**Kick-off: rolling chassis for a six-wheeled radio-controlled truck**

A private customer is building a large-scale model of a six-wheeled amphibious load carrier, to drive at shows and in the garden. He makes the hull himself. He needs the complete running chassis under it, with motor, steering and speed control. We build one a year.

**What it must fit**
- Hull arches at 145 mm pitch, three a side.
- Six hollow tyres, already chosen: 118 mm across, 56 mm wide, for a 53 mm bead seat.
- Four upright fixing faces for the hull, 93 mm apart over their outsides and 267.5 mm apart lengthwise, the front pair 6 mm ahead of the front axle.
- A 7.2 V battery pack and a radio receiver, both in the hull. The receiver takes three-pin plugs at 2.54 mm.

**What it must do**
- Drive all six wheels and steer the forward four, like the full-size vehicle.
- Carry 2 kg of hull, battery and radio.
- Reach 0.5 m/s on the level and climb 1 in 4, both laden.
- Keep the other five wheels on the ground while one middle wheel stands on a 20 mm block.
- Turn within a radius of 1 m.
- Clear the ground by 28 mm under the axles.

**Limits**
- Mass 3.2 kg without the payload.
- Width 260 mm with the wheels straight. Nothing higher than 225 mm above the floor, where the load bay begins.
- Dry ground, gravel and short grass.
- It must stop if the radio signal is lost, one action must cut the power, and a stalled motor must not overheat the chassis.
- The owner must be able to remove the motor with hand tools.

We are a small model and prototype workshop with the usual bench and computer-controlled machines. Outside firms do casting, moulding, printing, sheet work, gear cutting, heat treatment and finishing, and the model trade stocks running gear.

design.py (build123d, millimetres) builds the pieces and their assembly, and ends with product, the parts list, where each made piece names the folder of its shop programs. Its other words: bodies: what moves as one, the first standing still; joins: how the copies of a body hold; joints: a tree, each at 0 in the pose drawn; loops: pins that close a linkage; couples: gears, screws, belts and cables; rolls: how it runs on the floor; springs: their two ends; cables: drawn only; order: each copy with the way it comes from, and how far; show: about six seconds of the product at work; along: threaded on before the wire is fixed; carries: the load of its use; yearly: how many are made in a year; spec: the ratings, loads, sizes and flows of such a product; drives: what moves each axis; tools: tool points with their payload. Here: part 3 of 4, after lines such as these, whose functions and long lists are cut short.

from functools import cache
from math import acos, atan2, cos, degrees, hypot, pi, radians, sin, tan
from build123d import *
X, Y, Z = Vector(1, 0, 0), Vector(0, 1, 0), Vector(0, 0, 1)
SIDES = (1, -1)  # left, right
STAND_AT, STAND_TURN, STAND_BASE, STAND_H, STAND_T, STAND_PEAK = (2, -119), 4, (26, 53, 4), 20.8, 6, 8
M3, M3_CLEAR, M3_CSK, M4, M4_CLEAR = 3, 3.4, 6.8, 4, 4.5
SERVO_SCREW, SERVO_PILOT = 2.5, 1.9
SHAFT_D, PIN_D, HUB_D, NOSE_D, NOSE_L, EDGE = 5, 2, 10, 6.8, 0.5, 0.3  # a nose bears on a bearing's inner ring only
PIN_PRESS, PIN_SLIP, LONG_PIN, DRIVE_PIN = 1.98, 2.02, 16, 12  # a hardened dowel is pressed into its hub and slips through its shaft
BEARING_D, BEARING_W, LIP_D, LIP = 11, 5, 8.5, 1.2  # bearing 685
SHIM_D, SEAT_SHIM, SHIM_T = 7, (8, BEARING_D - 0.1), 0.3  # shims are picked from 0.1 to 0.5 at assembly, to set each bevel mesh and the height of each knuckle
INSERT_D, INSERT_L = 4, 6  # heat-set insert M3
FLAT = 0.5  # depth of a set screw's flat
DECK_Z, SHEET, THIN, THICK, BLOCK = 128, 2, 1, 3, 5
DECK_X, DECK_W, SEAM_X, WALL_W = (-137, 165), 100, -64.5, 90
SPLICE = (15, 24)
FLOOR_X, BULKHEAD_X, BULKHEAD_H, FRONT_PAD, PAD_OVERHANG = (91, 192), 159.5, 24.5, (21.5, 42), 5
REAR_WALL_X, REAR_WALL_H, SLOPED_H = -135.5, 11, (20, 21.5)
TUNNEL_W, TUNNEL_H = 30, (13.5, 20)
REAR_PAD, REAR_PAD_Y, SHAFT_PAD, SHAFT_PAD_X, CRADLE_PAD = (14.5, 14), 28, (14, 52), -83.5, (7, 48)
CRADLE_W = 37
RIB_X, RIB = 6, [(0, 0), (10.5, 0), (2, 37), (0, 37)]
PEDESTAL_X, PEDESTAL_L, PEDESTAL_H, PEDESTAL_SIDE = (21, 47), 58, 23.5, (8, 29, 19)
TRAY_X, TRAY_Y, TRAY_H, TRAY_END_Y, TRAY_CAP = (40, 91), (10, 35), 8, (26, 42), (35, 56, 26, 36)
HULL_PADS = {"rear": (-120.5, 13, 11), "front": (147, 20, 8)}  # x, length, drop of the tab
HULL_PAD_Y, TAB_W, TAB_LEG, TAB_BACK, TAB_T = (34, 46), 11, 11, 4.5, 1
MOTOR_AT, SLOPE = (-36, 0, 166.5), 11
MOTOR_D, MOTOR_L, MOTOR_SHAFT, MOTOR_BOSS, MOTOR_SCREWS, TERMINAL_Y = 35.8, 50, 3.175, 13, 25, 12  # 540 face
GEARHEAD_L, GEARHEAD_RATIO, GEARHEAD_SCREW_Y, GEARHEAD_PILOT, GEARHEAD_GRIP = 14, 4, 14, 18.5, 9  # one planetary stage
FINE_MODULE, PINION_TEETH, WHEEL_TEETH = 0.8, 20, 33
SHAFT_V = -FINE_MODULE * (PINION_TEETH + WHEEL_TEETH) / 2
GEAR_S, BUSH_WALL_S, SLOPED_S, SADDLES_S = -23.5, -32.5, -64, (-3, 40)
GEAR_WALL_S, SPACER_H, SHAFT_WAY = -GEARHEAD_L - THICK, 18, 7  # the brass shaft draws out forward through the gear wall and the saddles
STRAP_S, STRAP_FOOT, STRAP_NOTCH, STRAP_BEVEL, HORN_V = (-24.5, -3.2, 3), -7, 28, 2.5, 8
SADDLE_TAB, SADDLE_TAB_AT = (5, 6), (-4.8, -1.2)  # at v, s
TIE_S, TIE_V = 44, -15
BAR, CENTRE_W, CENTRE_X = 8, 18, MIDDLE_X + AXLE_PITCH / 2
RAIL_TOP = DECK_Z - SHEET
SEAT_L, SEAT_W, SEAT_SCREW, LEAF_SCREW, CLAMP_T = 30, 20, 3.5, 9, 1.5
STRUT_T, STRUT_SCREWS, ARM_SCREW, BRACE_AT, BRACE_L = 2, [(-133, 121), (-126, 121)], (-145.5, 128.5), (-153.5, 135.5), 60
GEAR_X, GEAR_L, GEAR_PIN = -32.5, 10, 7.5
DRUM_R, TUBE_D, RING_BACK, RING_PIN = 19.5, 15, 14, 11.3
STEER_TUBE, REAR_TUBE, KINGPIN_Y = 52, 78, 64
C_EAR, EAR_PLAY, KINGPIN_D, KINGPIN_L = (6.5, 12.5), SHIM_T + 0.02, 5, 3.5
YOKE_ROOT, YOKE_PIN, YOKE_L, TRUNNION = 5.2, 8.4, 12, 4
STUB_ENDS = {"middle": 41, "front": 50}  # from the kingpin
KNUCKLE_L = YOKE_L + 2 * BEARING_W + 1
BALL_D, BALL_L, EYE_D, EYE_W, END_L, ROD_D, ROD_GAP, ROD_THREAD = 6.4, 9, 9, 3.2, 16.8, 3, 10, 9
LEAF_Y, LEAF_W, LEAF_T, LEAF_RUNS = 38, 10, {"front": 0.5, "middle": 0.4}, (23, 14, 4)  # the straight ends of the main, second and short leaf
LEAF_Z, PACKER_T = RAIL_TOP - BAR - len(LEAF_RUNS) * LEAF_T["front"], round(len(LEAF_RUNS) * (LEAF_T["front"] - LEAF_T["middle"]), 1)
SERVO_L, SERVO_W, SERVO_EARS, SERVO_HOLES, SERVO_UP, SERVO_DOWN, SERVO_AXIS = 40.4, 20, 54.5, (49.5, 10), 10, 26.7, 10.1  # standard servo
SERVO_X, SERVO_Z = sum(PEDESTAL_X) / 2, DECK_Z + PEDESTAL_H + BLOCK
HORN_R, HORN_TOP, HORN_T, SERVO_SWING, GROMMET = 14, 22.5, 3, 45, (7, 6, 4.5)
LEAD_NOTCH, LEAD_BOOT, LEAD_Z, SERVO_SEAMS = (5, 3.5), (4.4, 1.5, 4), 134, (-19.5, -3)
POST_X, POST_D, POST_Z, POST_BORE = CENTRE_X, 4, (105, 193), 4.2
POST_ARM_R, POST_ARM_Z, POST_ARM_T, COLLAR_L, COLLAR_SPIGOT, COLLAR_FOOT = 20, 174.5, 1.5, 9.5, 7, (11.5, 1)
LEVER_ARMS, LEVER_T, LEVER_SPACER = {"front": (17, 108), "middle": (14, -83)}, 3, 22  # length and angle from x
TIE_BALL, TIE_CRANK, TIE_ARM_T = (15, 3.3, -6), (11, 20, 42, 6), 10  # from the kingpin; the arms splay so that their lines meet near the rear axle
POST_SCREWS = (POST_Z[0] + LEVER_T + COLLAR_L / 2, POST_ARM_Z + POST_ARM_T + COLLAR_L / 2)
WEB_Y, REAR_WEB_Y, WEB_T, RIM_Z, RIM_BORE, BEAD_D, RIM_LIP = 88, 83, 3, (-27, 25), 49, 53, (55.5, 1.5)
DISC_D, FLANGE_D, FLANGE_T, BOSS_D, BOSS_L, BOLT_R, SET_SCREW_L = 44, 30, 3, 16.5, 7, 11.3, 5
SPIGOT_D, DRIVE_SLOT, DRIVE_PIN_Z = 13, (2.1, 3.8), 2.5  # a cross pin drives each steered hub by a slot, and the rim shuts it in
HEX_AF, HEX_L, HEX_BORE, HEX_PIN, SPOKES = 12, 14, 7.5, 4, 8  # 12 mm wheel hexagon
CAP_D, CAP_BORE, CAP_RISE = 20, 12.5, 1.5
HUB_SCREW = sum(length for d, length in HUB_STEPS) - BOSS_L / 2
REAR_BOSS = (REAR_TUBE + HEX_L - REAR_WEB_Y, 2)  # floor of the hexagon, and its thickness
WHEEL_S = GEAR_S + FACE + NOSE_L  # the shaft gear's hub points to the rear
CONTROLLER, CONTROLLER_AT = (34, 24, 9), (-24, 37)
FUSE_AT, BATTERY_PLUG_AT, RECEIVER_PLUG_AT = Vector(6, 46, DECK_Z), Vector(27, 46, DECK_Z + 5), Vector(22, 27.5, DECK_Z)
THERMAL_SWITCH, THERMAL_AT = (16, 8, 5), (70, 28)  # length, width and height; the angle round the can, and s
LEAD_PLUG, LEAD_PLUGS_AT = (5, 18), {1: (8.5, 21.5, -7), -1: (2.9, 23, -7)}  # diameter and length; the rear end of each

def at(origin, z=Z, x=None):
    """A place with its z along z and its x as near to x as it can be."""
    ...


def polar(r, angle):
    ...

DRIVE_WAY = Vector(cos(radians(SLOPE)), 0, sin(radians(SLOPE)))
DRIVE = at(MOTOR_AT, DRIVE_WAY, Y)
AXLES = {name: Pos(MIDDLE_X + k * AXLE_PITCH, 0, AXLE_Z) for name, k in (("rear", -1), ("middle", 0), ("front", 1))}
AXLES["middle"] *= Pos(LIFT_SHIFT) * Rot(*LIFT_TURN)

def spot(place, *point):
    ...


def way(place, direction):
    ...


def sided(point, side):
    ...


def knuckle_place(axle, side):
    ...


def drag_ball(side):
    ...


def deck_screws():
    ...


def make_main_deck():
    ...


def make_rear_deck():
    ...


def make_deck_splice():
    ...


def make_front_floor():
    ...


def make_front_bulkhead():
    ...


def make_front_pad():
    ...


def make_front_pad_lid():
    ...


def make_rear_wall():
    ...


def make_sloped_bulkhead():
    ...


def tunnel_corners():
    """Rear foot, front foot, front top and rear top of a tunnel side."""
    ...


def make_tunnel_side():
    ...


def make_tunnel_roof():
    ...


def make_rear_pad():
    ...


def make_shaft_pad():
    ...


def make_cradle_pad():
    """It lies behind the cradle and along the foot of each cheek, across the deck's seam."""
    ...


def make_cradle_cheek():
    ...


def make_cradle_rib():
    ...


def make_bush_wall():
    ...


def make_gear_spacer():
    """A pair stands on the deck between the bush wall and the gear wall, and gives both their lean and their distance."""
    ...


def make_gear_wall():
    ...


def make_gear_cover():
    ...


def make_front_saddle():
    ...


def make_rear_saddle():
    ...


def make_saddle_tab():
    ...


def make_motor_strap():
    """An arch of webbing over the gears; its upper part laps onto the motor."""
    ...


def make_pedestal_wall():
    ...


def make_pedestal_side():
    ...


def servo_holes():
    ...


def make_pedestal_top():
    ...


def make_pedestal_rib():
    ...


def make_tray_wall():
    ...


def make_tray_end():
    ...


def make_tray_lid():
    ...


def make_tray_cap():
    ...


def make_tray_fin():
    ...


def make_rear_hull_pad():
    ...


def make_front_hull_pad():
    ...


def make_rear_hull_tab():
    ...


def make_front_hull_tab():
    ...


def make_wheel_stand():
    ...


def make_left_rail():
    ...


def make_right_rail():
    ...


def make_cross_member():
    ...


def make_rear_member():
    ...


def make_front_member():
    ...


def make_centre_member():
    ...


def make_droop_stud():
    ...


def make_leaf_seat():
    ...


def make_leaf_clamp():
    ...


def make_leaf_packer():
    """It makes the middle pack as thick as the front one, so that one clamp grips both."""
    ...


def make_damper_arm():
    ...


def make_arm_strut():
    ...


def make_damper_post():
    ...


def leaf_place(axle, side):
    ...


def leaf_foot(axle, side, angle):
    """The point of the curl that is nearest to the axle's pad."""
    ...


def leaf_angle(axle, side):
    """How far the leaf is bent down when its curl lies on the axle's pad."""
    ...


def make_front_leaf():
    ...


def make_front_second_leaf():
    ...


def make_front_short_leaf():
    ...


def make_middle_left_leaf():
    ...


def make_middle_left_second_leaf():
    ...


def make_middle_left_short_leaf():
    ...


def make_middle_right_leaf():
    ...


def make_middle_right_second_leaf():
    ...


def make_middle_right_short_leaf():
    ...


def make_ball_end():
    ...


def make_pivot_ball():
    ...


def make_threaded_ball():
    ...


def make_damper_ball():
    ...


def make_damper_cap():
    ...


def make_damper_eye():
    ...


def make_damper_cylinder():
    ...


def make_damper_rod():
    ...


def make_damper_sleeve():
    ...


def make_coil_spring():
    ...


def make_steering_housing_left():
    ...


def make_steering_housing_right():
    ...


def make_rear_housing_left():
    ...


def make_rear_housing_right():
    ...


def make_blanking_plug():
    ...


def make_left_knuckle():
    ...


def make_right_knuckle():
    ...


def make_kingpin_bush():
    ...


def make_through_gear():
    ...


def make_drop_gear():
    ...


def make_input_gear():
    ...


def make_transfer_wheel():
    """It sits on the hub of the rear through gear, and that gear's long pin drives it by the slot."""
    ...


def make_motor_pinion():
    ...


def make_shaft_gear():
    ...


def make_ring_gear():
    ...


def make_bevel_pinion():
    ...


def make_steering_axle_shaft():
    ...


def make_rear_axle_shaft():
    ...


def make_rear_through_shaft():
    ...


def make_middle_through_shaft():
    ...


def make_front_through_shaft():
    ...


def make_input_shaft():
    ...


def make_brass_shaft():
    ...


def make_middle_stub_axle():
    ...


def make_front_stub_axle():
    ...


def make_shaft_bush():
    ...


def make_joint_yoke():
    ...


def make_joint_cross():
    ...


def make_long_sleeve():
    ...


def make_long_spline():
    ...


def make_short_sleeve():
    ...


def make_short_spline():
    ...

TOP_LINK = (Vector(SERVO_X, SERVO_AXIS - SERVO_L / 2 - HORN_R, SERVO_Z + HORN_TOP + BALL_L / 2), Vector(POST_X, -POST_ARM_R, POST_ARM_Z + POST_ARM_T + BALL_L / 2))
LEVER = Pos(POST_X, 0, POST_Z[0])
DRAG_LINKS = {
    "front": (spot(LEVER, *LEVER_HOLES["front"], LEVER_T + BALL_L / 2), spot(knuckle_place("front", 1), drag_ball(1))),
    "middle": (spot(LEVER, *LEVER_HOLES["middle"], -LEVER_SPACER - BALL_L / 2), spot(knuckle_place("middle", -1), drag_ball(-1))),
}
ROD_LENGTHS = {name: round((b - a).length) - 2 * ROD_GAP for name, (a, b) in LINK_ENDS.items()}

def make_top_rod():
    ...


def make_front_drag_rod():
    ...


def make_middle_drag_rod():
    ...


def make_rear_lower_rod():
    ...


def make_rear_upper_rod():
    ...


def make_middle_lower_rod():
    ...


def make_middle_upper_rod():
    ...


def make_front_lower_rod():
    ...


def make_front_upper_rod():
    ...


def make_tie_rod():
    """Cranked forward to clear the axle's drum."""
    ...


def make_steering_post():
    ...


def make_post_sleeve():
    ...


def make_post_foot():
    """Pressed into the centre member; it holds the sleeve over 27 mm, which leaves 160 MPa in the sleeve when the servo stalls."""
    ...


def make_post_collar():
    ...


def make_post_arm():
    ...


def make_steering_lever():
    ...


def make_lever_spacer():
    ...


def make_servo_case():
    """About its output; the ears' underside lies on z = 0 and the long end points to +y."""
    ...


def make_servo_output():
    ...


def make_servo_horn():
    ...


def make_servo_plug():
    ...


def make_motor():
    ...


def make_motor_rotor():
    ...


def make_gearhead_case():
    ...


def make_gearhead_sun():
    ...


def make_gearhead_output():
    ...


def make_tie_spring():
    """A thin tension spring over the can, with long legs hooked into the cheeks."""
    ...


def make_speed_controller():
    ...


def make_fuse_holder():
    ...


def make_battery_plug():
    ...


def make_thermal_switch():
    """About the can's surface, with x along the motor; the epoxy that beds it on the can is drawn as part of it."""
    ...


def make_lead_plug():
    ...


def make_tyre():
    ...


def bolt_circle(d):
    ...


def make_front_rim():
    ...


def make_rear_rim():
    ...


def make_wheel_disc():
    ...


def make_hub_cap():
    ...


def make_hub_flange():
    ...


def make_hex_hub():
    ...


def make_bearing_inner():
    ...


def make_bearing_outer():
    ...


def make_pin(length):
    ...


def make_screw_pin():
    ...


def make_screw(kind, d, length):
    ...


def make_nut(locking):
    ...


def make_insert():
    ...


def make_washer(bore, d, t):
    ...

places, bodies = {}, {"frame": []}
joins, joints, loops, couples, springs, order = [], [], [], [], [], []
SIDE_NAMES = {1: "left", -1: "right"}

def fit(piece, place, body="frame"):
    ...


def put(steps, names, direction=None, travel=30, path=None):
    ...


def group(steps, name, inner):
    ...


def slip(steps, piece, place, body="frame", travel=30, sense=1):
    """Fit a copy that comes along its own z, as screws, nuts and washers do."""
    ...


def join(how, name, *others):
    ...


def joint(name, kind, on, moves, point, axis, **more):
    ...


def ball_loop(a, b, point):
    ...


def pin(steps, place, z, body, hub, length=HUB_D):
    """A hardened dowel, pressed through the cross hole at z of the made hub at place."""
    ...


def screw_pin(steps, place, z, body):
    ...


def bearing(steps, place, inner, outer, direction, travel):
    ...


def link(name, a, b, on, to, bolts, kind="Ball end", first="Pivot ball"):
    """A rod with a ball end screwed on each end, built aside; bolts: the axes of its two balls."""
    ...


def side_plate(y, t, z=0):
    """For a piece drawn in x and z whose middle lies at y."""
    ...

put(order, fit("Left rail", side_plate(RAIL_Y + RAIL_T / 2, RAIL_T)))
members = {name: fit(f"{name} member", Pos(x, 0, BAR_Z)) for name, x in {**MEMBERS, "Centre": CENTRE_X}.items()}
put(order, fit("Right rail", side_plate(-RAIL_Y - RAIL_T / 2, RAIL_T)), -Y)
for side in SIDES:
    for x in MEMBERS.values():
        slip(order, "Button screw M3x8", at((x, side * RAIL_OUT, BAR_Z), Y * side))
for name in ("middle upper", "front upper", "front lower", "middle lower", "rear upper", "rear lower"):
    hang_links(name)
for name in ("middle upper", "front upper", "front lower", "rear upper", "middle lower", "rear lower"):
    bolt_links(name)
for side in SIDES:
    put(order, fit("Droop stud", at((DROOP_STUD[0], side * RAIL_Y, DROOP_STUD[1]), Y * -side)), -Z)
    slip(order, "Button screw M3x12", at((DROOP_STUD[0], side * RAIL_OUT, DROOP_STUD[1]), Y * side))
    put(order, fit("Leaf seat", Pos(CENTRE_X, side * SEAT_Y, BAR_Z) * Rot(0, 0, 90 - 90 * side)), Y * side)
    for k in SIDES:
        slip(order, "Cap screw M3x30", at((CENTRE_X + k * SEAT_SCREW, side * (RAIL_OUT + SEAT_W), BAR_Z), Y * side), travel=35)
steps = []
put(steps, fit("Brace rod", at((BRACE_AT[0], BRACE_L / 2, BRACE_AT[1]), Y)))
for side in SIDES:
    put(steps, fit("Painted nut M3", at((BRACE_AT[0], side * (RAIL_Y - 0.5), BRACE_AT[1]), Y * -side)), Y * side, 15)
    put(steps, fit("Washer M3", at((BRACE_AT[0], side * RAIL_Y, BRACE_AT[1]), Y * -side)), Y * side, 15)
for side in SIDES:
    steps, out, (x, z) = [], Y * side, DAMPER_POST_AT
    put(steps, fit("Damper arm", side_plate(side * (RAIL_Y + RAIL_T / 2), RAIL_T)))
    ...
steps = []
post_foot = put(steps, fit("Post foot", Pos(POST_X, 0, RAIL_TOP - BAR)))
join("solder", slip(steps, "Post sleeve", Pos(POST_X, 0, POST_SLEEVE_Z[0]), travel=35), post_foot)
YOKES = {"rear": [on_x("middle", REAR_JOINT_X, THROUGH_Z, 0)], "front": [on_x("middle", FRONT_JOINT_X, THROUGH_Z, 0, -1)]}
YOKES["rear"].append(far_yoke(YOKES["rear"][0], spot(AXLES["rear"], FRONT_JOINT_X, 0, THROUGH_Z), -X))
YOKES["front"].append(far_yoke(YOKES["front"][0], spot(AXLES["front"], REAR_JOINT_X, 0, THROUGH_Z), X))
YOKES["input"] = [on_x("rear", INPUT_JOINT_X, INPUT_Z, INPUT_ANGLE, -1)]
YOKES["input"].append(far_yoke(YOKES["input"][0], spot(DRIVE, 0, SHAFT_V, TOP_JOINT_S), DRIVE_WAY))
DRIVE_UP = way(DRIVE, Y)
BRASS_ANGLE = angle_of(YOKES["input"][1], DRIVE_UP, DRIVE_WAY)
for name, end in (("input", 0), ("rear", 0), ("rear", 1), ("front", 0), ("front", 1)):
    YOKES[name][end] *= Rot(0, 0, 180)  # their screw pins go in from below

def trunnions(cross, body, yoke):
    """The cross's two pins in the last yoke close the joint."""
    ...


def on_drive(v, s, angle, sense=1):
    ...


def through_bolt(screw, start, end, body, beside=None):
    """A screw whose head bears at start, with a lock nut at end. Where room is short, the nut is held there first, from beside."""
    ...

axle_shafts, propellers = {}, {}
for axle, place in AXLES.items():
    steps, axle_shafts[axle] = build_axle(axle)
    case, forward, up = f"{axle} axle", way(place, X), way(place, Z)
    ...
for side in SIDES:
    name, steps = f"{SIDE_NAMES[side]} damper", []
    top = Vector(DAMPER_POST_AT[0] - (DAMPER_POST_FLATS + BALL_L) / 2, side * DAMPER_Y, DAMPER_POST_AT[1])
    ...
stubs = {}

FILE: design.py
for axle in STUB_ENDS:
    across, case, up = axle_shafts[axle], f"{axle} axle", way(AXLES[axle], Z)
    for side in SIDES:
        name, place = f"{axle} {SIDE_NAMES[side]}", knuckle_place(axle, side)
        wheel, swivel, cross, out, ears = f"{name} wheel", f"{name} kingpin", f"{name} cross", way(place, Y * side), way(across, X)
        other = ears.cross(out) * (side if axle == "front" else -side)
        inner, outer = at(place.position, way(AXLES[axle], Y * -side), ears), at(place.position, out, other)
        put(order, [fit("Joint yoke", inner, f"{axle} axle shaft"), fit("Joint yoke", outer, wheel), fit("Joint cross", at(place.position, ears.cross(other), ears), cross)], -way(inner, Z), 25)
        screw_pin(order, inner, YOKE_PIN, f"{axle} axle shaft")
        stubs[wheel] = outer
        slip(order, f"{axle.capitalize()} stub axle", outer, wheel, 12)
        screw_pin(order, outer, YOKE_PIN, wheel)
        steps = []
        body = put(steps, fit(f"{SIDE_NAMES[side].capitalize()} knuckle", place, swivel))
        bearing(steps, outer * Pos(0, 0, YOKE_L), wheel, swivel, -out, 50)
        bearing(steps, outer * Pos(0, 0, KNUCKLE_L - BEARING_W), wheel, swivel, out, 12)
        if (side > 0) == (axle == "front"):
            join("press", slip(steps, "Insert M3", place * Pos(drag_ball(side) - Z * (BALL_L / 2)), swivel, 10), body)  # it is set in hot
        put(order, group(order, name + " knuckle", steps), out, 80)
        for k in SIDES:
            put(order, fit("Shim", place * at((0, 0, k * C_EAR[1]), Z * k), case), way(place, -X), 15)
            slip(order, "Kingpin bush", place * at((0, 0, k * C_EAR[1]), Z * k), case, 10)
            slip(order, "Tapping screw 2.9x9.5", place * at((0, 0, k * (C_EAR[1] + KINGPIN_L)), Z * k), case, 12)
        joint(swivel, "hinge", case, swivel, place.position, up)
        joint(wheel, "hinge", swivel, wheel, spot(outer, 0, 0, KNUCKLE_L), way(place, Y))
        joint(cross, "hinge", f"{axle} axle shaft", cross, place.position, ears)
        trunnions(cross, wheel, outer)
    # tie rod, ahead of the axle
    name, steps = f"{axle} tie rod", []
    ends = {side: spot(knuckle_place(axle, side), sided(TIE_BALL, side)) for side in SIDES}
    leftward = (ends[1] - ends[-1]).normalized()
    put(steps, fit("Tie rod", at((ends[1] + ends[-1]) / 2, up, leftward.cross(up)), name))
    for side in SIDES:
        put(steps, [fit("Ball end", at(ends[side], leftward * -side, up), name), fit("Pivot ball", at(ends[side], up), f"{axle} {SIDE_NAMES[side]} kingpin")], leftward * side, 12)
    put(order, group(order, name, steps), path=[-up, way(AXLES[axle], X) * 30])
    for side in SIDES:
        through_bolt("Button screw M3x25", ends[side] - up * (BALL_L / 2), ends[side] + up * (BALL_L / 2 + TIE_ARM_T), f"{axle} {SIDE_NAMES[side]} kingpin")
    joint(name, "hinge", f"{axle} left kingpin", name, ends[1], up)
    ball_loop(name, f"{axle} right kingpin", ends[-1])


def collared(piece, place, collar_z):
    """The steps that solder the lever or the arm to its collar."""
    steps = []
    join("solder", put(steps, fit(piece, place, "post")), slip(steps, "Post collar", Pos(POST_X, 0, collar_z), "post"))
    return steps


def collar_screw(z):
    slip(order, "Cap screw M3x4", at((POST_X - POST_D / 2 + FLAT - 4, 0, z), -X), "post", 6)


# The lever goes in from the left with the front drag link on it, and the post drops into its collar
for axle, (a, b) in DRAG_LINKS.items():
    swivel, up = "front left kingpin" if axle == "front" else "middle right kingpin", way(AXLES[axle], Z)
    if axle == "front":
        drag_link = link("front drag", a, b, "post", swivel, (Z, up), first="Threaded ball")
        steps = collared("Steering lever", LEVER, POST_Z[0] + LEVER_T - POST_ARM_T)
        put(steps, drag_link, Z)
        slip(steps, "Button screw M3x12", at(a - Z * (BALL_L / 2 + LEVER_T), -Z), "post", 15)
        put(order, group(order, "steering lever", steps), Y, 70)
        put(order, fit("Steering post", Pos(POST_X, 0, POST_Z[0]), "post"), Z, 80)
        collar_screw(POST_SCREWS[0])
    else:
        put(order, link("middle drag", a, b, "post", swivel, (Z, up)), path=[up * 0.5, X * 24, Z * -3.5, Y * -70])
        put(order, fit("Lever spacer", Pos(a + Z * (BALL_L / 2)), "post"), path=[X * 12, Z * -50])
        through_bolt("Cap screw M3x40", a - Z * (BALL_L / 2), a + Z * (BALL_L / 2 + LEVER_SPACER + LEVER_T), "post", -Y)
    slip(order, "Button screw M3x14", at(b + up * (BALL_L / 2), up), swivel, 14)
    joint(f"{axle} drag link", "ball", "post", f"{axle} drag link", a, X)
    ball_loop(f"{axle} drag link", swivel, b)

# Leaf packs, clamped under their seats, with the curl pressing on the axle's pad
for side in SIDES:
    for axle in ("front", "middle"):
        name, place, steps = "Front" if axle == "front" else f"Middle {SIDE_NAMES[side]}", leaf_place(axle, side), []
        main = put(steps, fit(f"{name} leaf", place))
        for upper in ("second", "short"):
            put(steps, fit(f"{name} {upper} leaf", place), Z, 10)
        if axle == "middle":
            put(steps, fit("Leaf packer", place * at((0, len(LEAF_RUNS) * LEAF_T[axle], 0), Y, X)), Z, 10)
        put(order, group(order, f"{axle} {SIDE_NAMES[side]} leaf pack", steps), path=[way(place, X) * -1.5, way(place, X) * -0.1 + Y * (side * 40)])
        springs.append({"copy": main, "from": ["frame", tuple(spot(place, 1, LEAF_T[axle] / 2, 0))], "to": [f"{axle} axle", tuple(leaf_foot(axle, side, leaf_angle(axle, side)))]})
    clamp_z = LEAF_Z - CLAMP_T
    put(order, fit("Leaf clamp", Pos(CENTRE_X, side * LEAF_Y, clamp_z)), Y * side)
    for k in SIDES:
        slip(order, "Button screw M3x8", at((CENTRE_X + k * LEAF_SCREW, side * LEAF_Y, clamp_z), -Z), travel=8)


# Deck; polystyrene is solvent-glued, and metal is bonded to it with epoxy
def glue(piece, place, *onto, direction=Z):
    name = put(order, fit(piece, place), direction, 45)
    join("glue", name, *onto)
    return name


def cross_plate(x, z=DECK_Z):
    return at((x, 0, z), X, Y)


deck = put(order, fit("Main deck", Pos(0, 0, RAIL_TOP)), Z, 80)
join("glue", deck, members["Front"])  # epoxy, as the floor would bury screws here; the member comes off with the deck by its two side screws
for x, y, d in deck_screws():
    slip(order, "Button screw M3x8", Pos(x, y, DECK_Z))
rear_deck = glue("Rear deck", Pos(0, 0, RAIL_TOP), deck, members["Rear"])  # likewise; that member takes the pull of the rear hull mounts
for side in SIDES:
    glue("Deck splice", Pos(SEAM_X, side * (DECK_W / 2 - 1 - SPLICE[1] / 2), RAIL_TOP - THIN), deck, rear_deck, direction=Y * side)
    glue("Rear pad", Pos(REAR_WALL_X + SHEET + REAR_PAD[0] / 2, side * REAR_PAD_Y, DECK_Z), rear_deck)
    for end, (x, length, drop) in HULL_PADS.items():
        under = Pos(x, side * sum(HULL_PAD_Y) / 2, RAIL_TOP - BLOCK)
        pad = glue(f"{end.capitalize()} hull pad", under, rear_deck if end == "rear" else deck, direction=Y * side)
        glue(f"{end.capitalize()} hull tab", under * Rot(0, 0, 90 - 90 * side), pad, direction=Y * side)
floor = glue("Front floor", Pos(0, 0, DECK_Z), deck)
glue("Front bulkhead", cross_plate(BULKHEAD_X, DECK_Z + THICK), floor)
place = Pos(BULKHEAD_X - FRONT_PAD[0] / 2, 0, DECK_Z + THICK)
glue("Front pad lid", place * Pos(-PAD_OVERHANG, 0, SHEET), glue("Front pad", place, floor))
rear_wall = glue("Rear wall", cross_plate(REAR_WALL_X), rear_deck)
tunnel = [glue("Tunnel side", side_plate(side * (TUNNEL_W - SHEET) / 2, SHEET, DECK_Z), rear_deck, rear_wall) for side in SIDES]
glue("Shaft pad", Pos(SHAFT_PAD_X, 0, DECK_Z), rear_deck)
CRADLE_OUT = CRADLE_W / 2 + SHEET
cheeks = [glue("Cradle cheek", side_plate(side * (CRADLE_W + SHEET) / 2, SHEET, DECK_Z), deck) for side in SIDES]
glue("Cradle pad", Pos(0, 0, DECK_Z), rear_deck, deck)
steps = []
wall = put(steps, fit("Sloped bulkhead", DRIVE * Pos(0, 0, SLOPED_S)))
join("glue", wall, slip(steps, "Shaft bush", DRIVE * at((0, SHAFT_V, SLOPED_S + SHEET), -Z)), *tunnel)
put(order, group(order, "sloped bulkhead", steps), DRIVE_UP, 45)
steps = []
wall = put(steps, fit("Bush wall", DRIVE * Pos(0, 0, BUSH_WALL_S)))
join("glue", wall, slip(steps, "Shaft bush", DRIVE * Pos(0, SHAFT_V, BUSH_WALL_S)), *cheeks)
spacers = put(steps, [fit("Gear spacer", side_plate(side * (CRADLE_W - SHEET) / 2, SHEET, DECK_Z)) for side in SIDES], DRIVE_WAY)
gear_wall = slip(steps, "Gear wall", DRIVE * Pos(0, 0, GEAR_WALL_S))
join("glue", gear_wall, *cheeks)
for spacer, cheek in zip(spacers, cheeks):
    join("glue", spacer, wall, gear_wall, cheek, deck)
put(order, group(order, "gear frame", steps), DRIVE_UP, 60)
saddles = [glue(piece, DRIVE * Pos(0, 0, s), *cheeks, direction=DRIVE_UP) for piece, s in zip(("Rear saddle", "Front saddle"), SADDLES_S)]
for side in SIDES:
    glue("Saddle tab", DRIVE * at((side * (CRADLE_W / 2 + THIN), *SADDLE_TAB_AT), X * side, Z), saddles[0], direction=Y * side)

# The bushes are bedded in slow epoxy, and shaft and motor go in before it sets: the shaft lines the bushes up, and a strip of paper in the mesh sets the backlash
hub = on_drive(SHAFT_V, WHEEL_S, BRASS_ANGLE, -1)
shaft_gear = put(order, fit("Shaft gear", hub, "brass shaft"), DRIVE_UP, 55)
put(order, fit("Brass shaft", on_drive(SHAFT_V, 0, BRASS_ANGLE), "brass shaft"), path=[DRIVE_WAY * 60, DRIVE_UP * 50])
screw_pin(order, hub, GEAR_PIN, "brass shaft")
screw_pin(order, YOKES["input"][1], YOKE_PIN, "brass shaft")  # later it is reached from below, through the deck's slot
pedestal = [glue("Pedestal wall", cross_plate(PEDESTAL_X[0]), deck, *cheeks), glue("Pedestal wall", cross_plate(PEDESTAL_X[1] - SHEET), deck)]
for side, cheek in zip(SIDES, cheeks):
    glue("Cradle rib", at((RIB_X + (1 - side) * SHEET / 2, side * CRADLE_OUT, DECK_Z), X * side, Y * side), deck, cheek)
    glue("Pedestal side", side_plate(side * (CRADLE_OUT + SHEET / 2), SHEET, DECK_Z), deck, cheek, pedestal[0])
    wall = glue("Tray wall", side_plate(side * (TRAY_Y[1] - SHEET), SHEET, DECK_Z), deck)
    end = glue("Tray end", at((TRAY_X[0] - SHEET, side * sum(TRAY_END_Y) / 2, DECK_Z + TRAY_H / 2), X, Y), deck, wall)
    fin = glue("Tray fin", side_plate(side * (TRAY_Y[0] - THIN / 2), THIN, DECK_Z), deck)
    lid = glue("Tray lid", at((0, 0, DECK_Z + TRAY_H + (1 - side) * THIN / 2), Z * side, X), wall, end, fin)
    glue("Tray cap", Pos(sum(TRAY_CAP[:2]) / 2, side * sum(TRAY_CAP[2:]) / 2, DECK_Z + TRAY_H + THIN), lid)
pedestal_top = glue("Pedestal top", Pos(SERVO_X, 0, SERVO_Z - BLOCK), *pedestal)

(x1, z1), (x0, z0) = tunnel_corners()[2:]
glue("Tunnel roof", at((x0, 0, DECK_Z + z0), (z0 - z1, 0, x1 - x0), (x1 - x0, 0, z1 - z0)), *tunnel, direction=DRIVE_UP)
steps = collared("Post arm", Pos(POST_X, 0, POST_ARM_Z), POST_ARM_Z)
slip(steps, "Button screw M3x16", at(TOP_LINK[1] - Z * (BALL_L / 2 + POST_ARM_T), -Z), "post")
put(order, group(order, "post arm", steps), Z, 25)
collar_screw(POST_SCREWS[1])

# Motor, gearhead and pinion go in as one
steps, pinion_angle = [], (180 - BRASS_ANGLE * WHEEL_TEETH) / PINION_TEETH
motor, rotor = put(steps, [fit("Motor", DRIVE), fit("Motor rotor", DRIVE, "rotor")])
gearhead, sun, output = put(steps, [fit("Gearhead case", DRIVE), fit("Gearhead sun", DRIVE, "rotor"), fit("Gearhead output", on_drive(0, 0, pinion_angle), "gearhead output")], -DRIVE_WAY)
join("press", sun, rotor)
thermal_place = DRIVE * at((*polar(MOTOR_D / 2, radians(THERMAL_AT[0])), THERMAL_AT[1]), (*polar(1, radians(THERMAL_AT[0])), 0), Z)
join("glue", slip(steps, "Thermal switch", thermal_place), motor)  # heat-conducting epoxy
for side in SIDES:
    slip(steps, "Cap screw M3x12", DRIVE * at((0, side * MOTOR_SCREWS / 2, -GEARHEAD_GRIP), -Z))
pinion_place = on_drive(0, GEAR_S - NOSE_L, pinion_angle)
motor_pinion = slip(steps, "Motor pinion", pinion_place, "gearhead output", 15, -1)
pin(steps, pinion_place, GEAR_PIN, "gearhead output", motor_pinion)
put(order, group(order, "gear motor", steps), path=[DRIVE_WAY * 28, DRIVE_UP * 50])
for side in SIDES:
    slip(order, "Button screw M3x8", DRIVE * at((side * GEARHEAD_SCREW_Y, 0, GEAR_WALL_S), -Z), travel=12)
strap = glue("Motor strap", DRIVE, gear_wall, direction=DRIVE_UP)  # self-adhesive cloth tape, which peels off with the cover to free the motor
glue("Gear cover", DRIVE * Pos(0, 0, STRAP_S[0] - THIN), strap, direction=DRIVE_UP)
order.append({"put": [fit("Tie spring", DRIVE * Pos(0, 0, TIE_S))], "in_place": "threaded"})
joint("brass shaft", "hinge", "frame", "brass shaft", spot(DRIVE, 0, SHAFT_V, BUSH_WALL_S), DRIVE_WAY)
joint("gearhead output", "hinge", "frame", "gearhead output", spot(DRIVE, 0, 0, -GEARHEAD_L), DRIVE_WAY)
joint("rotor", "hinge", "frame", "rotor", MOTOR_AT, DRIVE_WAY)
couples += [{"follows": "gearhead output", "drive": "brass shaft", "ratio": -WHEEL_TEETH / PINION_TEETH, "between": [motor_pinion, shaft_gear]},
            {"follows": "rotor", "drive": "gearhead output", "ratio": GEARHEAD_RATIO, "between": [sun, output], "unit": True}]


# Servo and top link
for x in (PEDESTAL_X[0], PEDESTAL_X[1] - SHEET):
    glue("Pedestal rib", cross_plate(x, SERVO_Z), pedestal_top, direction=Y)
place = Pos(SERVO_X, SERVO_AXIS - SERVO_L / 2, SERVO_Z)
servo = put(order, [fit("Servo case", place), fit("Servo output", place, "servo")], Z, 45)
for x, y in servo_holes():
    slip(order, f"Tapping screw {SERVO_SCREW}x9.5", Pos(SERVO_X + x, y, SERVO_Z + GROMMET[2]))
steps = []
put(steps, fit("Servo horn", place, "servo"))
slip(steps, "Button screw M3x18", at(TOP_LINK[0] - Z * (BALL_L / 2 + HORN_T), -Z), "servo")
put(order, group(order, "servo horn", steps), Z)
slip(order, "Button screw M3x8", place * Pos(0, 0, HORN_TOP - 4), "servo")
put(order, link("top", *TOP_LINK, "servo", "post", (Z, Z), "Black ball end"), Z)
for point, body in zip(TOP_LINK, ("servo", "post")):
    slip(order, "Lock nut M3", Pos(point + Z * (BALL_L / 2)), body)
joint("steering", "hinge", "frame", "servo", place.position, Z, range=[-SERVO_SWING, SERVO_SWING])
joint("top link", "ball", "servo", "top link", TOP_LINK[0], X)
ball_loop("top link", "post", TOP_LINK[1])


# Wheels; on top, every tread points forward
def mount_tyre(steps, rim, place, body, tread):
    tyre = fit("Tyre", at(spot(place, 0, 0, sum(RIM_Z) / 2), tread, way(place, X)), body)
    steps.append({"put": [tyre], "in_place": "opened"})  # its beads are stretched over the rim's lips
    join("glue", tyre, rim)
    return tyre


tyres = {}

for wheel, stub in stubs.items():
    steps, web, out = [], stub * Pos(0, 0, WEB_Y - KINGPIN_Y), way(stub, Z)
    rim = put(steps, fit("Front rim", web, wheel))
    tyres[wheel] = mount_tyre(steps, rim, web, wheel, out * (1 if out.Y > 0 else -1))
    slip(steps, "Wheel disc", web * Pos(0, 0, WEB_T), wheel)
    slip(steps, "Hub flange", stub * Pos(0, 0, KNUCKLE_L), wheel)
    for x, y, d in bolt_circle(M3):
        slip(steps, "Slotted screw M3x12", web * Pos(x, y, WEB_T + THIN + FLANGE_T), wheel)
        slip(steps, "Lock nut M3", web * at((x, y, 0), -Z, (y, -x, 0)), wheel)
    slip(order, f"Pin 2x{DRIVE_PIN}", stub * at((-DRIVE_PIN / 2, 0, KNUCKLE_L + DRIVE_PIN_Z), X), wheel, DRIVE_PIN)
    put(order, group(order, wheel, steps), out, 60)
    set_screw = stub * at((SHAFT_D / 2 - FLAT + SET_SCREW_L, 0, KNUCKLE_L + HUB_SCREW), X)  # it only keeps the wheel on; sunk in the boss for the key's sake
    put(order, fit(f"Set screw M3x{SET_SCREW_L}", set_screw, wheel), path=[way(stub, X) * BOSS_D / 2, out * 30])
for side in SIDES:
    hub = axle_shafts["rear"] * at((0, 0, side * REAR_TUBE), Z * side, X)
    web = hub * Pos(0, 0, REAR_WEB_Y - REAR_TUBE)
    pin(order, hub, HEX_PIN, "rear wheels", slip(order, "Hex hub", hub, "rear wheels", 12))
    steps, name = [], f"rear {SIDE_NAMES[side]} wheel"
    rim = put(steps, fit("Rear rim", web, "rear wheels"))
    tyres[name] = mount_tyre(steps, rim, web, "rear wheels", Y)
    join("glue", slip(steps, "Hub cap", web * Pos(0, 0, sum(REAR_BOSS) + CAP_RISE), "rear wheels"), rim)
    put(order, group(order, name, steps), way(web, Z), 60)
    for piece, z in (("Large washer M4", 0), ("Slotted screw M4x8", 1)):
        slip(order, piece, web * Pos(0, 0, sum(REAR_BOSS) + z), "rear wheels")

(x, y), length = CONTROLLER_AT, CONTROLLER[0]
glue("Speed controller", Pos(x, y, DECK_Z), deck)
glue("Fuse holder", Pos(FUSE_AT), deck)
glue("Battery plug", at(BATTERY_PLUG_AT + Y * 2.6, -Y, X), deck)  # on edge, so that its mate passes the tray
for rear_end in LEAD_PLUGS_AT.values():
    put(order, fit("Lead plug", DRIVE * Pos(*rear_end)), DRIVE_UP)  # they hang in the motor's leads
SERVO_PLUG = at((55, -31, DECK_Z + TRAY_H + THIN + SHEET + 3), (0, -0.9, 0.5), (0.7, 0.35, 0.63))
put(order, fit("Servo plug", SERVO_PLUG), Z)
put(order, fit("Servo plug", Pos(RECEIVER_PLUG_AT) * Rot(0, 0, 180)), path=[Z * 15, Y * 30])

put(order, fit("Wheel stand", Pos(*STAND_AT, 0) * Rot(0, 0, STAND_TURN), "stand"), -Y, 60)
joint("stand", "slide", "frame", "stand", (*STAND_AT, 0), -Y, range=[0, 70], loose=True)


def lead(d, finish, *points):
    """A cable on the frame through points, each with the way it runs there."""
    return {"d": d, "finish": finish, "through": [["frame", tuple(Vector(p)), tuple(Vector(w).normalized())] for p, w in points]}


# Supply: 7.2 V pack in the hull -> battery plug (30 A) -> 10 A blade fuse -> speed controller (60 A, reversing, neutral on loss of signal); pulling the plug cuts everything.
# The truck draws 4 to 6 A at work; at full throttle a stalled motor draws 160% of the fuse's rating, which opens it before the cradle can soften.
# At part throttle the fuse can hold, and the thermal switch on the can breaks the left motor lead.
# Motor rail: 7.2 V, 16 A at stall, from the controller by two 1.5 mm2 leads with a plug in each; 100 nF capacitors sit in the motor's end cap.
# 6 V rail: 3 A from the controller's regulator by its three-wire lead to the receiver in the hull, and from there to the servo (2 A at stall) by the servo's lead.
cables = []
for side in SIDES:
    u, v, s = LEAD_PLUGS_AT[side]
    terminal, entry = (spot(DRIVE, side * TERMINAL_Y, 2, MOTOR_L + 7), DRIVE_UP), (spot(DRIVE, u, v, s + LEAD_PLUG[1]), -DRIVE_WAY)
    if side > 0:  # by way of the thermal switch
        into, out = [(spot(thermal_place, k * THERMAL_SWITCH[0] / 2, 0, THERMAL_SWITCH[2] / 2), -DRIVE_WAY) for k in SIDES]
        cables += [lead(2.6, "black rubber", terminal, (spot(DRIVE, 8, 21.3, MOTOR_L - 3), way(DRIVE, Vector(0, 0.2, -1))), into),
                   lead(2.6, "black rubber", out, entry)]
    else:
        cables.append(lead(2.6, "black rubber", terminal, (spot(DRIVE, -4, 21, MOTOR_L - 1), way(DRIVE, Vector(0, 0.4, -1))), entry))
    cables.append(lead(2.6, "black rubber", (spot(DRIVE, u, v, s), -DRIVE_WAY), (spot(DRIVE, side * 1.6 + 9, 20.5, -18), way(DRIVE, Vector(0.2, -0.1, -1))),
                       (spot(DRIVE, side * 1.6 + 18, 5, -35), way(DRIVE, Vector(0.4, -1, -0.15))), ((-66, y + side * 2 - 6, 139), (0.7, 0.4, -0.6)), ((x - length / 2, y + side * 2.5, 133), X)))
red, black, front = BATTERY_PLUG_AT + Z * 2.5, BATTERY_PLUG_AT - Z * 2.5, x + length / 2
cables += [lead(2.6, "red rubber", ((front, red.Y, red.Z), X), ((FUSE_AT.X - 7, red.Y, red.Z), X)),
           lead(2.6, "red rubber", ((FUSE_AT.X + 7, red.Y, red.Z), X), (red, X)),
           lead(2.6, "black rubber", ((front, 40.5, black.Z), X), ((12, 40.5, black.Z), X), (black, X)),
           lead(1.3, "black rubber", ((front, 36.5, 129.3), X), ((31, 36.5, 129.3), X), ((35.5, 32, 129.3), -Y), ((31, RECEIVER_PLUG_AT.Y, 129.3), -X), (RECEIVER_PLUG_AT + Z * 1.3, -X))]
for k, finish in ((-1, "#4a2014 plastic"), (0, "#d02018 plastic"), (1, "#f08020 plastic")):
    shift = Vector(0.9, 0, -0.9) * k
    cables.append(lead(1.3, finish, (Vector(SERVO_X + 1.3 * k, -SERVO_L / 2 - LEAD_BOOT[1], LEAD_Z), -Y), (Vector(37, -25, 141) + shift, (0.5, -0.3, 0.8)), (Vector(50, -32, 161) + shift, (0.7, 0, 0.7)),
                       (Vector(70, -27, 170 - 1.3 * k), (0.9, 0.4, 0.1)), (Vector(75, -17, 163) + shift, (-0.4, 0.4, -0.8)), (Vector(57, -16, 146) + shift, (-0.8, -0.2, -0.5)),
                       (Vector(50.5, -25, 142) + shift, (0, -1, -0.1)), (spot(SERVO_PLUG, 0, -2.54 * k, 1.3), way(SERVO_PLUG, X))))


def copies(piece, shape):
    return [place * shape for place in places[piece]]


if __name__ == "__main__":
    assembly = Compound(children=[
        *copies("Left rail", make_left_rail()),  # Left rail
        *copies("Rear member", make_rear_member()),  # Rear member
        *copies("Cross member", make_cross_member()),  # Cross member
        *copies("Front member", make_front_member()),  # Front member
        *copies("Centre member", make_centre_member()),  # Centre member
        *copies("Right rail", make_right_rail()),  # Right rail
        *copies("Button screw M3x8", make_screw("button", 3, 8)),  # Button screw M3x8
        *copies("Middle upper rod", make_middle_upper_rod()),  # Middle upper rod
        *copies("Ball end", make_ball_end()),  # Ball end
        *copies("Pivot ball", make_pivot_ball()),  # Pivot ball
        *copies("Threaded ball", make_threaded_ball()),  # Threaded ball
        *copies("Front upper rod", make_front_upper_rod()),  # Front upper rod
        *copies("Middle lower rod", make_middle_lower_rod()),  # Middle lower rod
        *copies("Rear upper rod", make_rear_upper_rod()),  # Rear upper rod
        *copies("Rear lower rod", make_rear_lower_rod()),  # Rear lower rod
        *copies("Countersunk screw M3x16", make_screw("countersunk", 3, 16)),  # Countersunk screw M3x16
        *copies("Lock nut M3", make_nut(True)),  # Lock nut M3
        *copies("Cap screw M3x25", make_screw("cap", 3, 25)),  # Cap screw M3x25
        *copies("Cap screw M3x12", make_screw("cap", 3, 12)),  # Cap screw M3x12
        *copies("Droop stud", make_droop_stud()),  # Droop stud
        *copies("Leaf seat", make_leaf_seat()),  # Leaf seat
        *copies("Cap screw M3x30", make_screw("cap", 3, 30)),  # Cap screw M3x30
        *copies("Brace rod", make_screw("rod", M3, BRACE_L)),  # Brace rod
        *copies("Painted nut M3", make_nut(False)),  # Painted nut M3
        *copies("Washer M3", make_washer(3.2, 7, 0.5)),  # Washer M3
        *copies("Damper arm", make_damper_arm()),  # Damper arm
        *copies("Arm strut", make_arm_strut()),  # Arm strut
        *copies("Button screw M3x5", make_screw("button", 3, 5)),  # Button screw M3x5
        *copies("Damper post", make_damper_post()),  # Damper post
        *copies("Cap screw M3x10", make_screw("cap", 3, 10)),  # Cap screw M3x10
        *copies("Post foot", make_post_foot()),  # Post foot
        *copies("Post sleeve", make_post_sleeve()),  # Post sleeve
        *copies("Steering post", make_steering_post()),  # Steering post
        *copies("Steering lever", make_steering_lever()),  # Steering lever
        *copies("Post collar", make_post_collar()),  # Post collar
        *copies("Cap screw M3x4", make_screw("cap", 3, 4)),  # Cap screw M3x4
        *copies("Rear axle shaft", make_rear_axle_shaft()),  # Rear axle shaft
        *copies("Ring gear", make_ring_gear()),  # Ring gear
        *copies("Screw pin", make_screw_pin()),  # Screw pin
        *copies("Shim", make_washer(SHAFT_D + 0.05, SHIM_D, SHIM_T)),  # Shim
        *copies("Seat shim", make_washer(*SEAT_SHIM, SHIM_T)),  # Seat shim
        *copies("Bearing inner ring", make_bearing_inner()),  # Bearing inner ring
        *copies("Bearing outer ring", make_bearing_outer()),  # Bearing outer ring
        *copies("Bevel pinion", make_bevel_pinion()),  # Bevel pinion
        *copies("Drop gear", make_drop_gear()),  # Drop gear
        *copies("Pin 2x10", make_pin(10)),  # Pin 2x10
        *copies("Pin 2x12", make_pin(12)),  # Pin 2x12
        *copies("Rear through shaft", make_rear_through_shaft()),  # Rear through shaft
        *copies("Through gear", make_through_gear()),  # Through gear
        *copies("Pin 2x16", make_pin(16)),  # Pin 2x16
        *copies("Transfer wheel", make_transfer_wheel()),  # Transfer wheel
        *copies("Input shaft", make_input_shaft()),  # Input shaft
        *copies("Input gear", make_input_gear()),  # Input gear
        *copies("Rear housing left", make_rear_housing_left()),  # Rear housing left
        *copies("Rear housing right", make_rear_housing_right()),  # Rear housing right
        *copies("Tapping screw 2.9x13", make_screw("tapping", 2.9, 13)),  # Tapping screw 2.9x13
        *copies("Tapping screw 2.9x16", make_screw("tapping", 2.9, 16)),  # Tapping screw 2.9x16
        *copies("Joint yoke", make_joint_yoke()),  # Joint yoke
        *copies("Joint cross", make_joint_cross()),  # Joint cross
        *copies("Short sleeve", make_short_sleeve()),  # Short sleeve
        *copies("Short spline", make_short_spline()),  # Short spline
        *copies("Long sleeve", make_long_sleeve()),  # Long sleeve
        *copies("Long spline", make_long_spline()),  # Long spline
        *copies("Steering axle shaft", make_steering_axle_shaft()),  # Steering axle shaft
        *copies("Middle through shaft", make_middle_through_shaft()),  # Middle through shaft
        *copies("Steering housing left", make_steering_housing_left()),  # Steering housing left
        *copies("Steering housing right", make_steering_housing_right()),  # Steering housing right
        *copies("Cap screw M3x45", make_screw("cap", 3, 45)),  # Cap screw M3x45
        *copies("Cap screw M3x55", make_screw("cap", 3, 55)),  # Cap screw M3x55
        *copies("Button screw M3x20", make_screw("button", 3, 20)),  # Button screw M3x20
        *copies("Front through shaft", make_front_through_shaft()),  # Front through shaft
        *copies("Blanking plug", make_blanking_plug()),  # Blanking plug
        *copies("Front leaf", make_front_leaf()),  # Front leaf
        *copies("Front second leaf", make_front_second_leaf()),  # Front second leaf
        *copies("Front short leaf", make_front_short_leaf()),  # Front short leaf
        *copies("Middle left leaf", make_middle_left_leaf()),  # Middle left leaf
        *copies("Middle left second leaf", make_middle_left_second_leaf()),  # Middle left second leaf
        *copies("Middle left short leaf", make_middle_left_short_leaf()),  # Middle left short leaf
        *copies("Leaf clamp", make_leaf_clamp()),  # Leaf clamp
        *copies("Leaf packer", make_leaf_packer()),  # Leaf packer
        *copies("Middle right leaf", make_middle_right_leaf()),  # Middle right leaf
        *copies("Middle right second leaf", make_middle_right_second_leaf()),  # Middle right second leaf
        *copies("Middle right short leaf", make_middle_right_short_leaf()),  # Middle right short leaf
        *copies("Damper cylinder", make_damper_cylinder()),  # Damper cylinder
        *copies("Damper rod", make_damper_rod()),  # Damper rod
        *copies("Damper ball", make_damper_ball()),  # Damper ball
        *copies("Coil spring", make_coil_spring()),  # Coil spring
        *copies("Damper sleeve", make_damper_sleeve()),  # Damper sleeve
        *copies("Damper cap", make_damper_cap()),  # Damper cap
        *copies("Damper eye", make_damper_eye()),  # Damper eye
        *copies("Button screw M3x18", make_screw("button", 3, 18)),  # Button screw M3x18
        *copies("Middle stub axle", make_middle_stub_axle()),  # Middle stub axle
        *copies("Left knuckle", make_left_knuckle()),  # Left knuckle
        *copies("Kingpin bush", make_kingpin_bush()),  # Kingpin bush
        *copies("Tapping screw 2.9x9.5", make_screw("tapping", 2.9, 9.5)),  # Tapping screw 2.9x9.5
        *copies("Right knuckle", make_right_knuckle()),  # Right knuckle
        *copies("Insert M3", make_insert()),  # Insert M3
        *copies("Tie rod", make_tie_rod()),  # Tie rod
        *copies("Middle drag rod", make_middle_drag_rod()),  # Middle drag rod
        *copies("Lever spacer", make_lever_spacer()),  # Lever spacer
        *copies("Button screw M3x25", make_screw("button", 3, 25)),  # Button screw M3x25
        *copies("Cap screw M3x40", make_screw("cap", 3, 40)),  # Cap screw M3x40
        *copies("Button screw M3x14", make_screw("button", 3, 14)),  # Button screw M3x14
        *copies("Front stub axle", make_front_stub_axle()),  # Front stub axle
        *copies("Front drag rod", make_front_drag_rod()),  # Front drag rod
        *copies("Button screw M3x12", make_screw("button", 3, 12)),  # Button screw M3x12
        *copies("Front lower rod", make_front_lower_rod()),  # Front lower rod
        *copies("Main deck", make_main_deck()),  # Main deck
        *copies("Rear deck", make_rear_deck()),  # Rear deck
        *copies("Deck splice", make_deck_splice()),  # Deck splice
        *copies("Rear pad", make_rear_pad()),  # Rear pad
        *copies("Rear hull pad", make_rear_hull_pad()),  # Rear hull pad
        *copies("Rear hull tab", make_rear_hull_tab()),  # Rear hull tab
        *copies("Front hull pad", make_front_hull_pad()),  # Front hull pad
        *copies("Front hull tab", make_front_hull_tab()),  # Front hull tab
        *copies("Front floor", make_front_floor()),  # Front floor
        *copies("Front bulkhead", make_front_bulkhead()),  # Front bulkhead
        *copies("Front pad", make_front_pad()),  # Front pad
        *copies("Front pad lid", make_front_pad_lid()),  # Front pad lid
        *copies("Rear wall", make_rear_wall()),  # Rear wall
        *copies("Tunnel side", make_tunnel_side()),  # Tunnel side
        *copies("Shaft pad", make_shaft_pad()),  # Shaft pad
        *copies("Cradle pad", make_cradle_pad()),  # Cradle pad
        *copies("Cradle cheek", make_cradle_cheek()),  # Cradle cheek
        *copies("Sloped bulkhead", make_sloped_bulkhead()),  # Sloped bulkhead
        *copies("Shaft bush", make_shaft_bush()),  # Shaft bush
        *copies("Bush wall", make_bush_wall()),  # Bush wall
        *copies("Gear spacer", make_gear_spacer()),  # Gear spacer
        *copies("Brass shaft", make_brass_shaft()),  # Brass shaft
        *copies("Shaft gear", make_shaft_gear()),  # Shaft gear
        *copies("Gear wall", make_gear_wall()),  # Gear wall
        *copies("Rear saddle", make_rear_saddle()),  # Rear saddle
        *copies("Saddle tab", make_saddle_tab()),  # Saddle tab
        *copies("Front saddle", make_front_saddle()),  # Front saddle
        *copies("Pedestal wall", make_pedestal_wall()),  # Pedestal wall
        *copies("Cradle rib", make_cradle_rib()),  # Cradle rib
        *copies("Pedestal side", make_pedestal_side()),  # Pedestal side
        *copies("Tray wall", make_tray_wall()),  # Tray wall
        *copies("Tray end", make_tray_end()),  # Tray end
        *copies("Tray fin", make_tray_fin()),  # Tray fin
        *copies("Tray lid", make_tray_lid()),  # Tray lid
        *copies("Tray cap", make_tray_cap()),  # Tray cap
        *copies("Pedestal top", make_pedestal_top()),  # Pedestal top
        *copies("Pedestal rib", make_pedestal_rib()),  # Pedestal rib
        *copies("Tunnel roof", make_tunnel_roof()),  # Tunnel roof
        *copies("Post arm", make_post_arm()),  # Post arm
        *copies("Button screw M3x16", make_screw("button", 3, 16)),  # Button screw M3x16
        *copies("Motor", make_motor()),  # Motor
        *copies("Motor rotor", make_motor_rotor()),  # Motor rotor
        *copies("Gearhead case", make_gearhead_case()),  # Gearhead case
        *copies("Gearhead sun", make_gearhead_sun()),  # Gearhead sun
        *copies("Gearhead output", make_gearhead_output()),  # Gearhead output
        *copies("Motor pinion", make_motor_pinion()),  # Motor pinion
        *copies("Motor strap", make_motor_strap()),  # Motor strap
        *copies("Gear cover", make_gear_cover()),  # Gear cover
        *copies("Tie spring", make_tie_spring()),  # Tie spring
        *copies("Servo case", make_servo_case()),  # Servo case
        *copies("Servo output", make_servo_output()),  # Servo output
        *copies("Tapping screw 2.5x9.5", make_screw("tapping", 2.5, 9.5)),  # Tapping screw 2.5x9.5
        *copies("Servo horn", make_servo_horn()),  # Servo horn
        *copies("Top rod", make_top_rod()),  # Top rod
        *copies("Black ball end", make_ball_end()),  # Black ball end
        *copies("Front rim", make_front_rim()),  # Front rim
        *copies("Wheel disc", make_wheel_disc()),  # Wheel disc
        *copies("Hub flange", make_hub_flange()),  # Hub flange
        *copies("Slotted screw M3x12", make_screw("slotted", 3, 12)),  # Slotted screw M3x12
        *copies("Set screw M3x5", make_screw("set", 3, 5)),  # Set screw M3x5
        *copies("Tyre", make_tyre()),  # Tyre
        *copies("Hex hub", make_hex_hub()),  # Hex hub
        *copies("Rear rim", make_rear_rim()),  # Rear rim
        *copies("Hub cap", make_hub_cap()),  # Hub cap
        *copies("Large washer M4", make_washer(4.3, 12, 1)),  # Large washer M4
        *copies("Slotted screw M4x8", make_screw("slotted", 4, 8)),  # Slotted screw M4x8
        *copies("Speed controller", make_speed_controller()),  # Speed controller
        *copies("Fuse holder", make_fuse_holder()),  # Fuse holder
        *copies("Battery plug", make_battery_plug()),  # Battery plug
        *copies("Thermal switch", make_thermal_switch()),  # Thermal switch
        *copies("Lead plug", make_lead_plug()),  # Lead plug
        *copies("Servo plug", make_servo_plug()),  # Servo plug
        *copies("Wheel stand", make_wheel_stand()),  # Wheel stand
    ])

WHITE, OLIVE = "#f1eee2 plastic", "#3d4229 paint"


def made(material, finish, *names, **more):
    return {name: {"folder": name.lower().replace(" ", "_"), "material": material, "finish": finish, **more} for name in names}


def bought(unit, material, finish, grams, **more):
    return {"bought": unit, "material": material, "finish": finish, "grams": grams, **more}


def thread(male, d, start, end):
    return {"male": male, "d": d, "pitch": {3: 0.5, 4: 0.7}[d], "from": start, "to": end}


def pin_thread(z):
    return [thread(False, 3, (HUB_D / 2, 0, z), (SHAFT_D / 2, 0, z))]


MOTOR, GEARHEAD, SERVO = "brushed DC motor 540, 12 V, 15000 rpm, 27 A at stall", "planetary gearbox 36 x 14 mm, one stage, 4:1, for 540 motors", "hobby servo standard 55 g, metal gears, 6 V, 1 N m"
JOINT, BALL_END, DAMPER, BEVELS = "universal joint 5 x 10 mm, hardened steel, single or on a sliding shaft", "ball link M3 with 6.4 mm pivot ball", "oil damper 75 mm with ball eyes", "bevel gear set, module 1, 12 and 30 teeth, hardened"
STANDARDS = {"Cap screw": "ISO4762", "Button screw": "ISO7380", "Countersunk screw": "ISO10642", "Set screw": "ISO4026", "Tapping screw": "TAPPING",
             "Painted nut": "ISO4032", "Lock nut": "ISO10511", "Washer": "ISO7089"}
ball_thread = [thread(False, 3, (0, 0, 7), (0, 0, END_L))]
pieces = {
    **made("HIPS", WHITE, "Main deck", "Rear deck", "Deck splice", "Front floor", "Front bulkhead", "Front pad", "Front pad lid", "Rear wall", "Sloped bulkhead", "Tunnel side", "Tunnel roof", "Rear pad", "Shaft pad",
           "Cradle pad", "Cradle cheek", "Cradle rib", "Bush wall", "Gear spacer", "Gear wall", "Rear saddle", "Saddle tab", "Front saddle", "Pedestal wall", "Pedestal side", "Pedestal top", "Pedestal rib",
           "Tray wall", "Tray end", "Tray lid", "Tray cap", "Tray fin", "Rear hull pad", "Front hull pad", "Wheel disc", "Hub cap"),
    **made("HIPS", "black plastic", "Gear cover"),
    **made("fabric", "black fabric", "Motor strap"),
    **made("aluminium 5052-H32", "aluminium", "Rear hull tab", "Front hull tab"),
    **made("aluminium 6061-T6", OLIVE, "Left rail", "Right rail", *[f"{name} member" for name in members], "Droop stud", "Leaf seat", "Leaf clamp", "Damper arm", "Arm strut", "Damper post", "Damper sleeve"),
    **made("aluminium 6061-T6", "aluminium", "Hub flange", "Hex hub"),
    **made("spring steel", OLIVE, *[f"{name} {kind}" for name in ("Front", "Middle left", "Middle right") for kind in ("leaf", "second leaf", "short leaf")], flexible=True),
    **made("spring steel", OLIVE, "Leaf packer"),
    **made("stainless steel 304", "steel", "Coil spring"),
    **made("PA12", OLIVE, "Steering housing left", "Steering housing right", "Rear housing left", "Rear housing right", "Left knuckle", "Right knuckle", "Front rim", "Rear rim", "Blanking plug"),
    **made("brass C360", "brass", "Through gear", "Drop gear", "Input gear", "Transfer wheel", "Motor pinion", "Shaft gear", "Brass shaft", "Kingpin bush", "Post foot", "Post sleeve", "Post collar"),
    **made("brass C360", OLIVE, "Lever spacer"),
    **made("brass C260", "brass", "Post arm", "Steering lever"),
    **made("phosphor bronze", "bronze", "Shaft bush"),
    **made("stainless steel 420", "steel", "Steering axle shaft", "Rear axle shaft", "Rear through shaft", "Middle through shaft", "Front through shaft", "Input shaft", "Middle stub axle",
           "Front stub axle", "Steering post"),
    **made("mild steel S235", OLIVE, *[f"{name.capitalize()} rod" for name in ROD_LENGTHS if name != "middle upper"]),
    **made("alloy steel 42CrMo4", OLIVE, "Tie rod", "Middle upper rod"),  # these see bending
    "Tyre": bought("model monster-truck tyre 118 x 56, chevron tread, for a 53 mm bead seat", "rubber NR", "black rubber", 92),
    "Wheel stand": bought("wheel stand, 25 mm high", "HIPS", WHITE, 9, prop=True),
    "Motor": bought(MOTOR, "steel", "zinc steel", 115, threads=[thread(False, 3, (0, k * MOTOR_SCREWS / 2, 0), (0, k * MOTOR_SCREWS / 2, 3.5)) for k in SIDES]),
    "Motor rotor": bought(MOTOR, "steel", "blackened steel", 45),
    "Gearhead case": bought(GEARHEAD, "steel", "blackened steel", 55, threads=[thread(False, 3, (k * GEARHEAD_SCREW_Y, 0, -GEARHEAD_L), (k * GEARHEAD_SCREW_Y, 0, 7 - GEARHEAD_L)) for k in SIDES]),
    "Gearhead sun": bought(GEARHEAD, "steel", "steel", 1),
    "Gearhead output": bought(GEARHEAD, "steel", "steel", 5),
    "Tie spring": bought("tension spring 2.6 x 30 with long hooked legs", "spring steel", "steel", 0.6, flexible=True),
    "Servo case": bought(SERVO, "PA6-GF30", "black plastic", 53),
    "Servo output": bought(SERVO, "brass", "brass", 1.2, threads=[thread(False, 3, (0, 0, SERVO_UP), (0, 0, SERVO_UP + 5.4))]),
    "Servo horn": bought("servo horn, 25 teeth, 14 mm arm", "PA6-GF30", "black plastic", 2),
    "Servo plug": bought("servo plug, 3 pins at 2.54 mm", "PA6", "black plastic", 0.4),
    "Speed controller": bought("reversing speed controller for brushed motors, 60 A, 7.2 V, with 6 V 3 A regulator", "ABS", "black plastic", 28),
    "Fuse holder": bought("blade fuse holder with 10 A mini fuse", "PA6", "black plastic", 3),
    "Battery plug": bought("battery plug XT30, 30 A", "PA6", "yellow plastic", 1.2),
    "Thermal switch": bought("bimetal motor protector, 20 A at 12 V DC, opens at 70 °C, closes by itself", "PA6", "black plastic", 2),
    "Lead plug": bought("bullet connector 3.5 mm, plug and socket, insulated, 30 A", "PA6", "black plastic", 1.8),
    "Ring gear": bought(BEVELS, "steel", "steel", 20, threads=pin_thread(RING_PIN)),
    "Bevel pinion": bought(BEVELS, "steel", "steel", 7),
    "Joint yoke": bought(JOINT, "steel", "blackened steel", 3.2, threads=pin_thread(YOKE_PIN)),
    "Joint cross": bought(JOINT, "steel", "steel", 0.7),
    "Long sleeve": bought(JOINT, "steel", "blackened steel", 12.7),
    "Long spline": bought(JOINT, "steel", "blackened steel", 8),
    "Short sleeve": bought(JOINT, "steel", "blackened steel", 8.7),
    "Short spline": bought(JOINT, "steel", "blackened steel", 5),
    "Ball end": bought(BALL_END, "PA6", OLIVE, 0.4, threads=ball_thread),
    "Black ball end": bought(BALL_END, "PA6", "black plastic", 0.4, threads=ball_thread),
    "Pivot ball": bought(BALL_END, "steel", "nickel", 0.8),
    "Threaded ball": bought(BALL_END, "steel", "nickel", 0.8, threads=[thread(False, 3, (0, 0, -BALL_L / 2), (0, 0, BALL_L / 2))]),
    "Damper eye": bought(DAMPER, "PA6", "black plastic", 0.5),
    "Damper cap": bought(DAMPER, "aluminium", "aluminium", 2),
    "Damper cylinder": bought(DAMPER, "aluminium", "aluminium", 4),
    "Damper rod": bought(DAMPER, "steel", "blackened steel", 3),
    "Damper ball": bought(DAMPER, "steel", "nickel", 0.8),
    "Bearing inner ring": {"bought": "BEARING 685"},
    "Bearing outer ring": {"bought": "BEARING 685"},
    "Brace rod": {"bought": f"ROD M3x{BRACE_L}", "finish": OLIVE},
    "Insert M3": {"bought": f"INSERT M3x{INSERT_L}"},
    **{f"Pin 2x{length}": bought(f"hardened dowel pin 2 m6 x {length}, steel, ISO 8734", "hardened steel, 60 HRC", "ground steel", length / 40) for length in (HUB_D, DRIVE_PIN, LONG_PIN)},
    "Shim": bought("shim washer 5 x 7 x 0.3", "stainless steel", "steel", 0.05),
    "Seat shim": bought("shim washer 8 x 11 x 0.3", "stainless steel", "steel", 0.1),
    "Screw pin": bought("screw pin M3 x 2 x 10 for model drive shafts, hardened", "hardened steel", "blackened steel", 0.3, threads=[thread(True, 3, (0, 0, 0), (0, 0, (SHAFT_D - HUB_D) / 2))]),
    "Large washer M4": bought("large washer ISO7093 M4, 12 x 1", "steel", "zinc steel", 0.8),
    "Slotted screw M3x12": bought("slotted cheese-head screw ISO1207 M3 x 12", "steel", "zinc steel", 0.9, threads=[thread(True, 3, (0, 0, 0), (0, 0, -12))]),
    "Slotted screw M4x8": bought("slotted cheese-head screw ISO1207 M4 x 8", "steel", "zinc steel", 1.4, threads=[thread(True, 4, (0, 0, 0), (0, 0, -8))]),
    **{name: {"bought": f"{STANDARDS[kind]} {size}"} for name in places for kind, _, size in [name.rpartition(" ")] if kind in STANDARDS},
}
# Every thread in metal that has no lock nut goes together with medium thread-locker.
for name in ("Cap screw M3x10", "Cap screw M3x12", "Cap screw M3x25", "Cap screw M3x30", "Cap screw M3x40", "Button screw M3x5", "Button screw M3x12", "Countersunk screw M3x16", "Painted nut M3", "Washer M3"):
    pieces[name]["finish"] = OLIVE  # painted with the frame
for name in ("Button screw M3x14", "Button screw M3x16", "Button screw M3x18", "Cap screw M3x4", "Set screw M3x5"):
    pieces[name]["finish"] = "zinc steel"
